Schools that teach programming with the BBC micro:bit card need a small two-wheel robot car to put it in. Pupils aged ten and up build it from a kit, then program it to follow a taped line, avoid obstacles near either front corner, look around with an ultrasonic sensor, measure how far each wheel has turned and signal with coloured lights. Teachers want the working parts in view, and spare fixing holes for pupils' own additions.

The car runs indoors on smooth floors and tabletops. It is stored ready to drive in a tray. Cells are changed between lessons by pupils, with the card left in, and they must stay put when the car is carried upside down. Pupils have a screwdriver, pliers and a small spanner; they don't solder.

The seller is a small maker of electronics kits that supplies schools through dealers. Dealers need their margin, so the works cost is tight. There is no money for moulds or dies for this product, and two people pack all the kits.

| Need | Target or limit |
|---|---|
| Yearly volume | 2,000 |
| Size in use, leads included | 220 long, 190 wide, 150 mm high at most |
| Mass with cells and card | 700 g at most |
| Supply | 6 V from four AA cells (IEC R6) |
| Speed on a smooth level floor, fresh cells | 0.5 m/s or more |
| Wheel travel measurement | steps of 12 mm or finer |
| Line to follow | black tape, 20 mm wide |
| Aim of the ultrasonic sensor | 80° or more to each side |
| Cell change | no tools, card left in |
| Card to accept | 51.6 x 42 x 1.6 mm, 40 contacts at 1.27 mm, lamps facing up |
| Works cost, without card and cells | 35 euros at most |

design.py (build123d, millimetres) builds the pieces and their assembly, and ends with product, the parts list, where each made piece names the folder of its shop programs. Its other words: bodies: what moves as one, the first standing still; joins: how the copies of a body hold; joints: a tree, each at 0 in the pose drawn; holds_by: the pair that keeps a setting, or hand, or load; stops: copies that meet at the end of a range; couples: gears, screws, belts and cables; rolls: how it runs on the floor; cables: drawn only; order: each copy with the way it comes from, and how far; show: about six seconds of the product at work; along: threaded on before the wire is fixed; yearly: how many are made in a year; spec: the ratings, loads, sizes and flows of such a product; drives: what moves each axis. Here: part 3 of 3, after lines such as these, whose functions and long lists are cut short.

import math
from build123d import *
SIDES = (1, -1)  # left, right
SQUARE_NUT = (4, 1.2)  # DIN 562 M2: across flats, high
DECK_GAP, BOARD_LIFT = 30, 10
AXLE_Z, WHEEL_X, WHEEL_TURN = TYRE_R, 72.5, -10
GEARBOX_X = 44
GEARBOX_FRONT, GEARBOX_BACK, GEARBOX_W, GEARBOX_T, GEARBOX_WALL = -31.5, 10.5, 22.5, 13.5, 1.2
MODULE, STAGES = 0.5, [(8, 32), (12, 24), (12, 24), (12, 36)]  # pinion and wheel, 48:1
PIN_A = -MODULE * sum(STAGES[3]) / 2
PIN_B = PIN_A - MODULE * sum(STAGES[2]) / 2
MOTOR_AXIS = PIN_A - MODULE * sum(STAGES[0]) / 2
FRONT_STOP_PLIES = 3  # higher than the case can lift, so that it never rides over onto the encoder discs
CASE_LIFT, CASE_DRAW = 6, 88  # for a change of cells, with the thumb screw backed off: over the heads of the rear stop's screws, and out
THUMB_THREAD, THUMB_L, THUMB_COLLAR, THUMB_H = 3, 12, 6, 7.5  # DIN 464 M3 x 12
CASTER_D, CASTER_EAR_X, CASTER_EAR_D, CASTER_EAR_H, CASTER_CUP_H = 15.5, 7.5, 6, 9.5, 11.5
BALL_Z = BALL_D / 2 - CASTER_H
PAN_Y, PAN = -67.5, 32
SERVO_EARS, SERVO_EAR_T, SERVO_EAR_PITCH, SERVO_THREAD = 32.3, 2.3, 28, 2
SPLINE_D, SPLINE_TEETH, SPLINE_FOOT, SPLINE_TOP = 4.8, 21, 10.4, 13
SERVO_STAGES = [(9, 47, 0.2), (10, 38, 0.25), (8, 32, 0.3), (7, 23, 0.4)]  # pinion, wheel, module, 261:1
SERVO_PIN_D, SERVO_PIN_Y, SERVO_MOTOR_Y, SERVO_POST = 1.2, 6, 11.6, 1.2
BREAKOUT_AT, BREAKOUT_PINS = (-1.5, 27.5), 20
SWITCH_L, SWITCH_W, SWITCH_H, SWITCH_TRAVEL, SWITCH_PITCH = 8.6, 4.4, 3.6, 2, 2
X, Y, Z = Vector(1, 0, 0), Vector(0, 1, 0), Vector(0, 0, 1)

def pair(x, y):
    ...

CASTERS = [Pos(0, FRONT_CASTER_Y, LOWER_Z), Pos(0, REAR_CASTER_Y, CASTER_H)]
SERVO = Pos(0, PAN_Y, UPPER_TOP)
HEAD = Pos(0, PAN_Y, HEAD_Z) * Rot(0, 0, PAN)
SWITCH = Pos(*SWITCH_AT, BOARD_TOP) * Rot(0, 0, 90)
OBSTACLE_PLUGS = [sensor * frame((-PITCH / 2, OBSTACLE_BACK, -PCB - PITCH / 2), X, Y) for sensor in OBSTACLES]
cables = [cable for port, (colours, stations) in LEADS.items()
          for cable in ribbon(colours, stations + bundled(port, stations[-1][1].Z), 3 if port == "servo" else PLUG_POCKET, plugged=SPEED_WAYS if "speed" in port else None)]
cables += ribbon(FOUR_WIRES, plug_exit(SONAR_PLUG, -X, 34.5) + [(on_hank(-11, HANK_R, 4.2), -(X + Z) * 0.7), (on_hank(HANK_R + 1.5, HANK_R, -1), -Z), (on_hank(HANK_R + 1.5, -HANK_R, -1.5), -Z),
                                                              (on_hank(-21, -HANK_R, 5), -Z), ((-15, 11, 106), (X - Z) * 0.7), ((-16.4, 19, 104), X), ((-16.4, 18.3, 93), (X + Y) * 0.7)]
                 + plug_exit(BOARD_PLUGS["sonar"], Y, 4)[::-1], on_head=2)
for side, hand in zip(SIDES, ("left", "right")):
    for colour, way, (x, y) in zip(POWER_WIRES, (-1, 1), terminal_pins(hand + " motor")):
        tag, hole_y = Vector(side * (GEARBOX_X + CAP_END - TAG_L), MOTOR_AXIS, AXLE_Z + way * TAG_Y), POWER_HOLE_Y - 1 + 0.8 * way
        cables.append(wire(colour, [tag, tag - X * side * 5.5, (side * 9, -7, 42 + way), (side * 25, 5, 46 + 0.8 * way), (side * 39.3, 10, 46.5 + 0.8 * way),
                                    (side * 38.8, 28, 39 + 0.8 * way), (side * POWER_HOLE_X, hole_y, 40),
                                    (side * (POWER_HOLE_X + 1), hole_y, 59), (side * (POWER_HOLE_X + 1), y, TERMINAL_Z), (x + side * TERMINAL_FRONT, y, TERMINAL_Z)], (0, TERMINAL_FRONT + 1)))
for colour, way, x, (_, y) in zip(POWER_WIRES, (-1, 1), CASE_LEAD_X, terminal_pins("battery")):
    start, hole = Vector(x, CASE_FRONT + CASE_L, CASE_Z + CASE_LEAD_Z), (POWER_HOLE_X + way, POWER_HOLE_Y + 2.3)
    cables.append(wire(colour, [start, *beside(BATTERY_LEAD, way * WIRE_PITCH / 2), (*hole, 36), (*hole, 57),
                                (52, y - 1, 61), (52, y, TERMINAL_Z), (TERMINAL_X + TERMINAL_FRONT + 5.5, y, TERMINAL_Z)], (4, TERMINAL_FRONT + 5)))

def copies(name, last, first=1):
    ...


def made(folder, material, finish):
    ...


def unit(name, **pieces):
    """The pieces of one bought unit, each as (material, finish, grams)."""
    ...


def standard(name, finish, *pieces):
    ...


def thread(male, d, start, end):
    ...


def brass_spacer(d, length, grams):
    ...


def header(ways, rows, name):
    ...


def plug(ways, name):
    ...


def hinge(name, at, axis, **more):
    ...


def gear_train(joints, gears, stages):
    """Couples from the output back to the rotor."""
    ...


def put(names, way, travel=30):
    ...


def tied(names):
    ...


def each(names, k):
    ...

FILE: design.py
def plugs(name, *numbers):
    return [part for k in numbers for part in each((name + " plug", name + " contacts"), k)]


BLACK, WHITE, YELLOW, BLUE = "#151517 plastic", "#f2f0ea plastic", "#f0b000 plastic", "#1f66c0 plastic"
SERVO_BLUE = "#1552c8 plastic"
MOTOR_PIECES = unit("L-shaped TT gear motor 1:48, 3-6 V, 200 rpm, 0.16 A, 1 A stalled, shaft on both sides",
                    Gearbox_base=("ABS", YELLOW, 4.6), Gearbox_cover=("ABS", YELLOW, 2.6), Gearbox_pins=("steel", "zinc steel", 1.2), Motor_can=("steel", "zinc steel", 10),
                    Brush_cap=("PA6", BLACK, 1), Motor_rotor=("copper", "copper", 6.5), Motor_pinion=("acetal", WHITE, 0.1), First_gear=("acetal", WHITE, 0.7),
                    Second_gear=("acetal", WHITE, 0.5), Third_gear=("acetal", WHITE, 0.5), Output_shaft=("acetal", WHITE, 2))
SERVO_PIECES = unit("hobby servo micro 9 g, plastic gears, 3.3-6 V, 0.18 N m, 0.7 A stalled",
                    Servo_top=("PC", SERVO_BLUE, 0.9), Servo_case=("PC", SERVO_BLUE, 1), Servo_bottom=("PC", SERVO_BLUE, 0.5), Servo_motor=("steel", "zinc steel", 3.4),
                    Servo_board=("FR4", "green plastic", 1), Servo_rotor=("copper", "copper", 1.2), Servo_first_gear=("acetal", WHITE, 0.15),
                    Servo_second_gear=("acetal", WHITE, 0.15), Servo_third_gear=("acetal", WHITE, 0.2), Servo_output=("acetal", WHITE, 0.5))
WHEEL_PIECES = unit("TT wheel 66 x 26, five spokes, rubber tyre, double-flat bore 5.4 x 3.7", Rim=("ABS", YELLOW, 11.5), Tyre=("rubber", "black rubber", 17.5))
CASTER_PIECES = unit("mini ball caster, 12 mm steel ball, ears 15 apart", Caster_cup=("acetal", WHITE, 1.8), Caster_rollers=("bearing steel", "chrome", 0.45), Caster_ball=("bearing steel", "chrome", 7.1))
LINE_PIECES = unit("line tracking sensor module KY-033, 3.3-5 V, 20 mA", Line_sensor=("FR4", BLACK, 2), Line_trimmer=("PBT", BLUE, 0.4), Line_pins=("brass", "tin", 0.2))
SPEED_PIECES = unit("speed sensor module LM393 with fork light barrier, 3.3-5 V, 15 mA", Speed_sensor=("FR4", "#174a86 plastic", 1.4), Speed_fork=("PC", BLACK, 0.9), Speed_pins=("brass", "tin", 0.2))
OBSTACLE_PIECES = unit("infrared obstacle sensor module KY-032, 3.3-5 V, 20 mA", Obstacle_sensor=("FR4", BLACK, 2.8), Obstacle_emitter=("epoxy", "clear", 0.3),
                       Obstacle_trimmers=("PBT", BLUE, 0.8), Obstacle_jumper=("PBT", "#4fbf9f plastic", 0.2), Obstacle_pins=("brass", "tin", 0.3))
SONAR_PIECES = unit("ultrasonic sensor module HC-SR04, 5 V, 15 mA", Sonar_board=("FR4", "#1a5f86 plastic", 2.4), Sonar_cans=("aluminium", "aluminium", 5.2), Sonar_mesh=("PA6", BLACK, 0.9))
CARD_PIECES = unit("BBC micro:bit controller card, 3.3 V, 50 mA", Microbit=("FR4", BLACK, 7.3), Microbit_USB=("steel", "tin", 0.4),
                   Microbit_LED_matrix=("epoxy", "#ff3020 plastic", 0.05), Microbit_power_socket=("PA6", WHITE, 0.25))
CASTER_PIECES["Caster cup"]["threads"] = [thread(False, 2.5, [x, y, 0], [x, y, 2 - CASTER_EAR_H]) for x, y in pair(CASTER_EAR_X, 0)]
SERVO_PIECES["Servo output"]["threads"] = [thread(False, 2, [0, 0, SPLINE_TOP], [0, 0, SPLINE_TOP - 5])]
TIE = {"bought": "cable tie 2.5 x 100, nylon, 80 N", "material": "pa66", "finish": BLACK, "grams": 0.15, "flexible": True}
HANDS = list(zip((1, 2), SIDES, ("left", "right")))
DRIVE_TRAIN = [("wheel", "Output shaft", 0), ("third gear", "Third gear", PIN_A), ("second gear", "Second gear", PIN_B), ("first gear", "First gear", PIN_A), ("rotor", "Motor pinion", MOTOR_AXIS)]
PAN_TRAIN = [("pan", "Servo output-1", 0), ("servo third gear", "Servo third gear-1", SERVO_PIN_Y), ("servo second gear", "Servo second gear-1", 0),
             ("servo first gear", "Servo first gear-1", SERVO_PIN_Y), ("servo rotor", "Servo rotor-1", SERVO_MOTOR_Y)]
BOARD_HEADERS = [("Four-way", 5), ("Three-way", 9), ("Breakout", 1), ("Jumper", 1)]
SOLDERED = (copies("Four-way pins", 5) + copies("Three-way pins", 9) + copies("Terminal clamps", 3)
            + ["Breakout pins-1", "Jumper pins-1", "Power switch-1", "Buzzer-1", "Capacitor-1", "Socket contacts-1"])
PLUGGED = (list(zip(copies("Three-way contacts", 15), copies("Line pins", 3) + copies("Speed pins", 2) + copies("Obstacle pins", 2) + copies("Three-way pins", 9, 2)))
           + list(zip(copies("Four-way contacts", 10), copies("Light pins", 4) + copies("Four-way pins", 5) + ["Sonar cans-1"])))
HEAD_BACK = Plane(HEAD).y_dir

product = {
    "name": "Joy-Car educational robot for the micro:bit",
    "yearly": 2000,
    "pieces": {
        **{name: made(name.lower().replace(" ", "_"), "acrylic", "clear") for name in
           ("Lower deck", "Upper deck", "Motor bracket", "Battery cradle", "Front stop", "Rear stop", "Caster spacer", "Servo foot", "Sensor plate")},
        "Mainboard": made("mainboard", "FR4", BLACK),
        "Light board": made("light_board", "FR4", BLACK),
        **MOTOR_PIECES, **WHEEL_PIECES, **SERVO_PIECES, **CASTER_PIECES, **LINE_PIECES, **SPEED_PIECES, **OBSTACLE_PIECES, **SONAR_PIECES, **CARD_PIECES,
        **unit("TT speed disc, 20 slots, double-flat bore 5.4 x 3.7", Encoder_disc=("ABS", BLACK, 0.9)),
        **unit("two-armed servo horn, 21-tooth spline", Servo_horn=("acetal", WHITE, 0.4)),
        **unit("battery holder with lid, 4 x AA, 68 x 64 x 18.5, 6 V", Battery_case=("ABS", BLACK, 16), Battery_lid=("ABS", BLACK, 7), Battery_contacts=("steel", "nickel", 4)),
        **unit("LED WS2812B, addressable RGB, 5 V, 60 mA", LED=("PA6", WHITE, 0.1)),
        **unit("terminal block, 2 poles, pcb 5.00 mm, 300 V, 10 A", Terminal=("pa66", BLUE, 0.5), Terminal_clamps=("brass", "tin", 1.2)),
        **unit("slide switch SPDT, 8.6 x 4.4, 2 mm travel, 0.3 A", Power_switch=("steel", "zinc steel", 0.37), Switch_lever=("acetal", BLACK, 0.04)),
        **unit("magnetic buzzer 12 x 7.5, 3.3 V, 30 mA", Buzzer=("PBT", BLACK, 1.5)),
        **unit("electrolytic capacitor 470 uF 16 V, 8 x 10.5", Capacitor=("aluminium", "aluminium", 0.9)),
        **unit("micro:bit edge socket, 40 ways, 1.27 mm, angled", Card_socket=("PBT", BLACK, 4.5), Socket_contacts=("phosphor bronze", "tin", 0.65)),
        **unit("jumper, 2.54 mm", Jumper=("PBT", BLACK, 0.1)),
        **unit("wire ferrule 0.75 mm2, insulated", Ferrule=("copper", WHITE, 0.1)),
        **header(4, 1, "Light"), **header(4, 1, "Four-way"), **header(3, 1, "Three-way"), **header(BREAKOUT_PINS, 1, "Breakout"), **header(3, 2, "Jumper"),
        **plug(3, "Three-way"), **plug(4, "Four-way"),
        "Cell": {"bought": "CELL AA", "grams": 23},
        "Deck spacer": brass_spacer(3, DECK_GAP, 4.8),
        "Board spacer": brass_spacer(2.5, BOARD_LIFT, 1.6),
        "Spacer ring": {"bought": "plastic spacer ring M2.5, 2.7 x 6 x 1.5, nylon", "material": "PA6", "finish": WHITE, "grams": 0.04},
        **standard("ISO7045 M3x8", "nickel", "Deck screw"),
        **standard("ISO7045 M3x14", "nickel", "Bracket screw", "Plate screw"),
        **standard("ISO7045 M3x22", "nickel", "Front stop screw"),
        **standard("ISO7045 M2.5x5", "nickel", "Board screw"),
        **standard("ISO7045 M2.5x10", "nickel", "Front caster screw", "Rear stop screw", "Sensor screw"),
        **standard("ISO7045 M2.5x12", "nickel", "Rear caster screw"),  # two diameters deep in the cup under its spacer
        **standard("ISO7045 M2.5x22", "nickel", "Motor screw"),
        **standard("ISO7045 M2x5", "nickel", "Horn screw"),
        **standard("ISO7045 M2x8", "nickel", "Servo screw"),
        **standard("ISO4032 M3", "nickel", "Deck nut", "Front stop nut", "Plate nut"),
        **standard("ISO4032 M2.5", "nickel", "Rear stop nut", "Sensor nut", "Board nut"),
        **standard("ISO10511 M3", "nickel", "Bracket nut"),  # locking, so that a light pull of 80 N stays and the acrylic doesn't craze
        **standard("ISO10511 M2.5", "nickel", "Motor nut"),  # locking, since the motors shake
        **standard("ISO7089 M2.5", "nickel", "Motor washer", "Sensor washer"),
        "Servo nut": {"bought": "square nut M2, DIN 562", "material": "steel", "finish": "nickel", "grams": 0.12,
                      "threads": [thread(False, SERVO_THREAD, [0, 0, 0], [0, 0, SQUARE_NUT[1]])]},  # the servo's case keeps it from turning
        **standard("INSERT M3x3", "brass", "Deck insert"),  # set hot at the works, flush with the deck's top
        "Thumb screw": {"bought": "knurled thumb screw M3 x 12, with collar, head 12 x 7.5", "material": "stainless steel 303", "finish": "stainless steel", "grams": 3.8,
                        "threads": [thread(True, THUMB_THREAD, [0, 0, 0], [0, 0, -THUMB_L])]},  # its tip meets the lid a turn before its collar seats, which limits the squeeze
        "Light tie": TIE, "Horn tie": TIE, "Lead tie": TIE, "Bundle tie": TIE, "Hank tie": TIE,
    },
    "bodies": {
        "chassis": ["Lower deck-1"],
        **{f"{hand} wheel": each(("Output shaft", "Rim", "Tyre", "Encoder disc"), k) for k, _, hand in HANDS},
        **{f"{hand} {name}": [f"{gear}-{k}"] for k, _, hand in HANDS for name, gear, _ in DRIVE_TRAIN[1:4]},
        **{f"{hand} rotor": each(("Motor rotor", "Motor pinion"), k) for k, _, hand in HANDS},
        "head": each(("Servo output", "Servo horn", "Horn screw", "Servo foot", "Sensor plate", "Plate screw", "Plate nut", *SONAR_PIECES), 1) + copies("Horn tie", 2) + plugs("Four-way", 10),
        **{name: [gear] for name, gear, _ in PAN_TRAIN[1:]},
        "front ball": ["Caster ball-1"],
        "rear ball": ["Caster ball-2"],
        "switch": ["Switch lever-1"],
    },
    "joins": [
        *[[*each((hub, "Output shaft"), k), "press"] for k in (1, 2) for hub in ("Rim", "Encoder disc")],
        *[[contacts, pins, "press"] for contacts, pins in PLUGGED],  # spring contacts, pulled off by hand
        *[[*each((name + " header", name + " pins"), k), "press"] for name, count in (("Light", 4), *BOARD_HEADERS) for k in range(1, count + 1)],
        *[[part, "Mainboard-1", "solder"] for part in SOLDERED],
        *[[part, f"Light board-{k}", "solder"] for k in range(1, 5) for part in (f"Light pins-{k}", *copies("LED", 2 * k, 2 * k - 1))],
        *[[f"Light tie-{k}", part, "tie"] for k in range(1, 5) for part in (f"Light board-{k}", "Lower deck-1")],
        *[[tie, part, "tie"] for tie in copies("Horn tie", 2) for part in ("Servo foot-1", "Servo horn-1")],
        *[[tie, "Lower deck-1", "tie"] for tie in copies("Lead tie", 2)],
        *[[jumper, "Jumper pins-1", "press"] for jumper in copies("Jumper", 2)],  # spring contacts, pulled off by hand
        ["Sonar cans-1", "Sensor plate-1", "glue"],
        ["Microbit-1", "Card socket-1", "press"],  # held by the socket's forty contact springs, and drawn out by hand
        *[[part, "Microbit-1", "solder"] for part in each(CARD_PIECES, 1)[1:]],
        ["Battery contacts-1", "Battery case-1", "press"],
        ["Battery lid-1", "Battery case-1", "snap"],
        ["Battery case-1", "Battery cradle-1", "rests"],
        ["Deck insert-1", "Upper deck-1", "press"],
    ],
    "joints": [
        *[hinge(f"{hand} {name}", (side * (GEARBOX_X + GEARBOX_T / 2), y, AXLE_Z), X) for _, side, hand in HANDS for name, _, y in DRIVE_TRAIN],
        hinge("pan", SERVO.position, Z, moves="head", range=[-90 - PAN, 90 - PAN]),
        *[hinge(name, SERVO.position + Y * y, Z) for name, _, y in PAN_TRAIN[1:]],
        *[hinge(name, caster.position + Z * BALL_Z, X, type="ball", slack=True) for name, caster in zip(("front ball", "rear ball"), CASTERS)],
        {"name": "power", "type": "slide", "on": "chassis", "moves": "switch", "at": list(SWITCH.position + Z * SWITCH_H), "axis": [0, 1, 0], "range": [0, SWITCH_TRAVEL],
         "holds_by": ["Switch lever-1", "Power switch-1"]},
    ],
    "stops": [{"joint": "power", "at": end, "between": ["Switch lever-1", "Power switch-1"]} for end in (0, SWITCH_TRAVEL)],
    "couples": [
        *[couple for k, _, hand in HANDS for couple in gear_train([f"{hand} {name}" for name, _, _ in DRIVE_TRAIN], [f"{gear}-{k}" for _, gear, _ in DRIVE_TRAIN], STAGES)],
        *gear_train([name for name, _, _ in PAN_TRAIN], [gear for _, gear, _ in PAN_TRAIN], SERVO_STAGES),
    ],
    "drives": [
        *[{"joint": f"{hand} wheel", "by": each(("Motor can", "Motor rotor"), k), "rated": 0.02, "peak": 0.08, "speed": 1200, "brake": False} for k, _, hand in HANDS],
        {"joint": "pan", "by": ["Servo case-1", "Servo output-1"], "rated": 0.06, "peak": 0.18, "speed": 500, "brake": False},
    ],
    "rolls": {"along": [0, -1, 0], "wheels": [["left wheel", "Tyre-1"], ["right wheel", "Tyre-2"], ["rear ball.turn", "Caster ball-2"]]},
    # Rails. Battery: four AA cells, 6 V (6.4 V fresh), 0.9 A running and 3.2 A with all three motors stalled: rear left terminal, 3.5 A resettable fuse,
    #   and two MOSFETs back to back, which the slide switch turns on and which block a battery that is wired the wrong way round.
    #   5 V, 0.6 A, stepped up to 6 V and down again, so that it holds on a battery rail as low as 2 V (half-used cells, 5 V behind 1 ohm, give 3.8 V running
    #   and 3 V as both wheels start): eight LEDs (0.3 A at the usual brightness), sonar, and the 3.3 V regulator.
    #   3.3 V, 0.3 A, linear: infrared sensors, logic, buzzer and, through a Schottky diode, the micro:bit, which on USB therefore feeds nothing but itself.
    #   Servo rail, 5 V, 2 A, step-down from the battery (0.7 A stalled): on weak cells it sags, and pauses while the wheels start, in place of the logic.
    # Motors, 1 A each stalled: TB6612 on the battery rail, commanded by a PCA9633 on the two-wire bus; each has a 0.4 A resettable fuse, which passes
    #   a start and opens on a held wheel; red and black wires to the side terminals.
    # Servo: pin 1, on its own three-wire lead. Sonar: pins 8 and 12, four wires. Lights: pin 0, lifted to 5 V by a buffer and chained through four four-wire leads.
    # Three line, two speed and two obstacle sensors: PCF8574 on the bus, three wires each (black ground, red 3.3 V, yellow signal).
    # No brakes and no stop button: the switch cuts every rail.
    "cables": cables,
    "order": [
        put(["Lower deck-1"], Z),
        put(copies("Deck spacer", 4), Z), put(copies("Deck nut", 4), -Z),
        put(["Caster spacer-1"], -Z), put(each(CASTER_PIECES, 1), -Z), put(each(CASTER_PIECES, 2), -Z), put(copies("Front caster screw", 2) + copies("Rear caster screw", 2), Z),

        {"group": "cradle", "steps": [put(["Battery cradle-1"], Z), put(["Rear stop-1"], Z), put(copies("Rear stop screw", 2), Z), put(copies("Rear stop nut", 2), -Z)]},
        put(["@cradle"], Z), *[put([ply], Z) for ply in copies("Front stop", FRONT_STOP_PLIES)], put(copies("Front stop screw", 2), Z), put(copies("Front stop nut", 2), -Z),
        *[step for k, side, hand in HANDS for step in (
            {"group": hand + " drive", "steps": [
                put(each(MOTOR_PIECES, k), Z), put([f"Motor bracket-{k}"], -side * X),
                put(copies("Motor washer", 2 * k, 2 * k - 1), -side * X), put(copies("Motor screw", 2 * k, 2 * k - 1), -side * X),
                put(copies("Motor washer", 2 * k + 4, 2 * k + 3), side * X), put(copies("Motor nut", 2 * k, 2 * k - 1), side * X),
                put([f"Bracket nut-{k}"], -side * X), put([f"Encoder disc-{k}"], -side * X)]},
            put([f"@{hand} drive"], Z, 40), put([f"Bracket screw-{k}"], -Z))],
        *[step for k in range(1, 5) for step in (
            {"group": f"light {k}", "steps": [
                put([f"Light board-{k}"], Z), put(copies("LED", 2 * k, 2 * k - 1), -Y if k < 3 else Y),
                put(each(("Light header", "Light pins"), k), Y if k < 3 else -Y), put(plugs("Four-way", k), Y if k < 3 else -Y)]},
            put([f"@light {k}"], Z))],
        tied(copies("Light tie", 4)),
        put(copies("Sensor washer", 5), Z), put(copies("Sensor screw", 5), Z), put(copies("Spacer ring", 3) + copies("Sensor washer", 9, 8), -Z),
        *[step for k, pieces in enumerate([each(LINE_PIECES, n) for n in (1, 2, 3)] + [each(SPEED_PIECES, n) for n in (1, 2)], 1) for step in (
            {"group": f"sensor {k}", "steps": [put(pieces, Z), put(plugs("Three-way", k), Y)]}, put([f"@sensor {k}"], -Z))],
        put(copies("Sensor nut", 5), -Z),
        tied(copies("Lead tie", 2)),  # the battery's lead is laid now; its empty case lies behind the deck until the end
        {"group": "upper deck", "steps": [
            put(["Upper deck-1"], Z), put(["Deck insert-1"], Z), put(copies("Board spacer", 4), Z), put(copies("Board nut", 4), -Z),
            put(copies("Sensor washer", 7, 6), Z), put(copies("Sensor screw", 7, 6), Z), put(copies("Spacer ring", 5, 4), -Z),
            put(each(OBSTACLE_PIECES, 1), -Z), put(each(OBSTACLE_PIECES, 2), -Z), put(copies("Sensor nut", 7, 6), -Z),
            *[put(plugs("Three-way", 5 + k), Plane(OBSTACLE_PLUGS[k - 1]).z_dir, 12) for k in (1, 2)],
            put(each(SERVO_PIECES, 1), Z), put(copies("Servo screw", 2), Z), put(copies("Servo nut", 2), -Z), put(["Servo horn-1"], Z), put(["Horn screw-1"], Z)]},
        put(["@upper deck"], Z), put(copies("Deck screw", 4), Z),
        {"group": "mainboard", "steps": [
            put(["Mainboard-1"], Z), put(["Capacitor-1"], Z), put(["Card socket-1", "Socket contacts-1"], Z),
            *[put(each((name + " header", name + " pins"), k), Z) for name, count in BOARD_HEADERS for k in range(1, count + 1)],
            *[put(each(("Terminal", "Terminal clamps"), k), Z) for k in (1, 2, 3)],
            put(["Power switch-1", "Switch lever-1"], Z), put(["Buzzer-1"], Z), put(["Jumper-1"], Z), put(["Jumper-2"], Z)]},
        put(["@mainboard"], Z), put(copies("Board screw", 4), Z),
        *[put(plugs(name, k), Z) for name, numbers in (("Three-way", range(8, 16)), ("Four-way", range(5, 10))) for k in numbers],
        {"group": "sensor mount", "steps": [put(["Servo foot-1"], Z), put(["Sensor plate-1"], Z), put(["Plate nut-1"], -HEAD_BACK), put(["Plate screw-1"], -Z)]},
        put(["@sensor mount"], Z), tied(copies("Horn tie", 2)),
        put(each(SONAR_PIECES, 1), HEAD_BACK, 20), put(plugs("Four-way", 10), Z),
        *[put(each(WHEEL_PIECES, k), side * X, 35) for k, side, _ in HANDS],
        tied(["Bundle tie-1", "Hank tie-1"]), put(copies("Ferrule", 2), X, 15),
        {"group": "battery", "steps": [put(["Battery case-1", "Battery contacts-1"], Z), put(copies("Cell", 4), Z), put(["Battery lid-1"], Z)]},
        {"put": ["@battery"], "path": [[0, 0, CASE_LIFT], [0, CASE_DRAW, 0]]},  # over the rear stop, as at each change of cells
        put(["Thumb screw-1"], Z), put(each(CARD_PIECES, 1), Y),
    ],
    "show": [
        {"light": True, "seconds": 0.3},
        {"move": {"pan": -PAN}, "seconds": 0.5},
        {"move": {"roll": 160}, "seconds": 1.5},
        {"move": {"pan": 85 - PAN}, "seconds": 0.7},
        {"move": {"pan": -85 - PAN}, "seconds": 1.2},
        {"move": {"pan": 0}, "seconds": 0.7},
        {"move": {"roll": 0}, "seconds": 1.5},
    ],
    "spec": {"size": [171, 189, None], "grams": 630, "volts": 6},
}
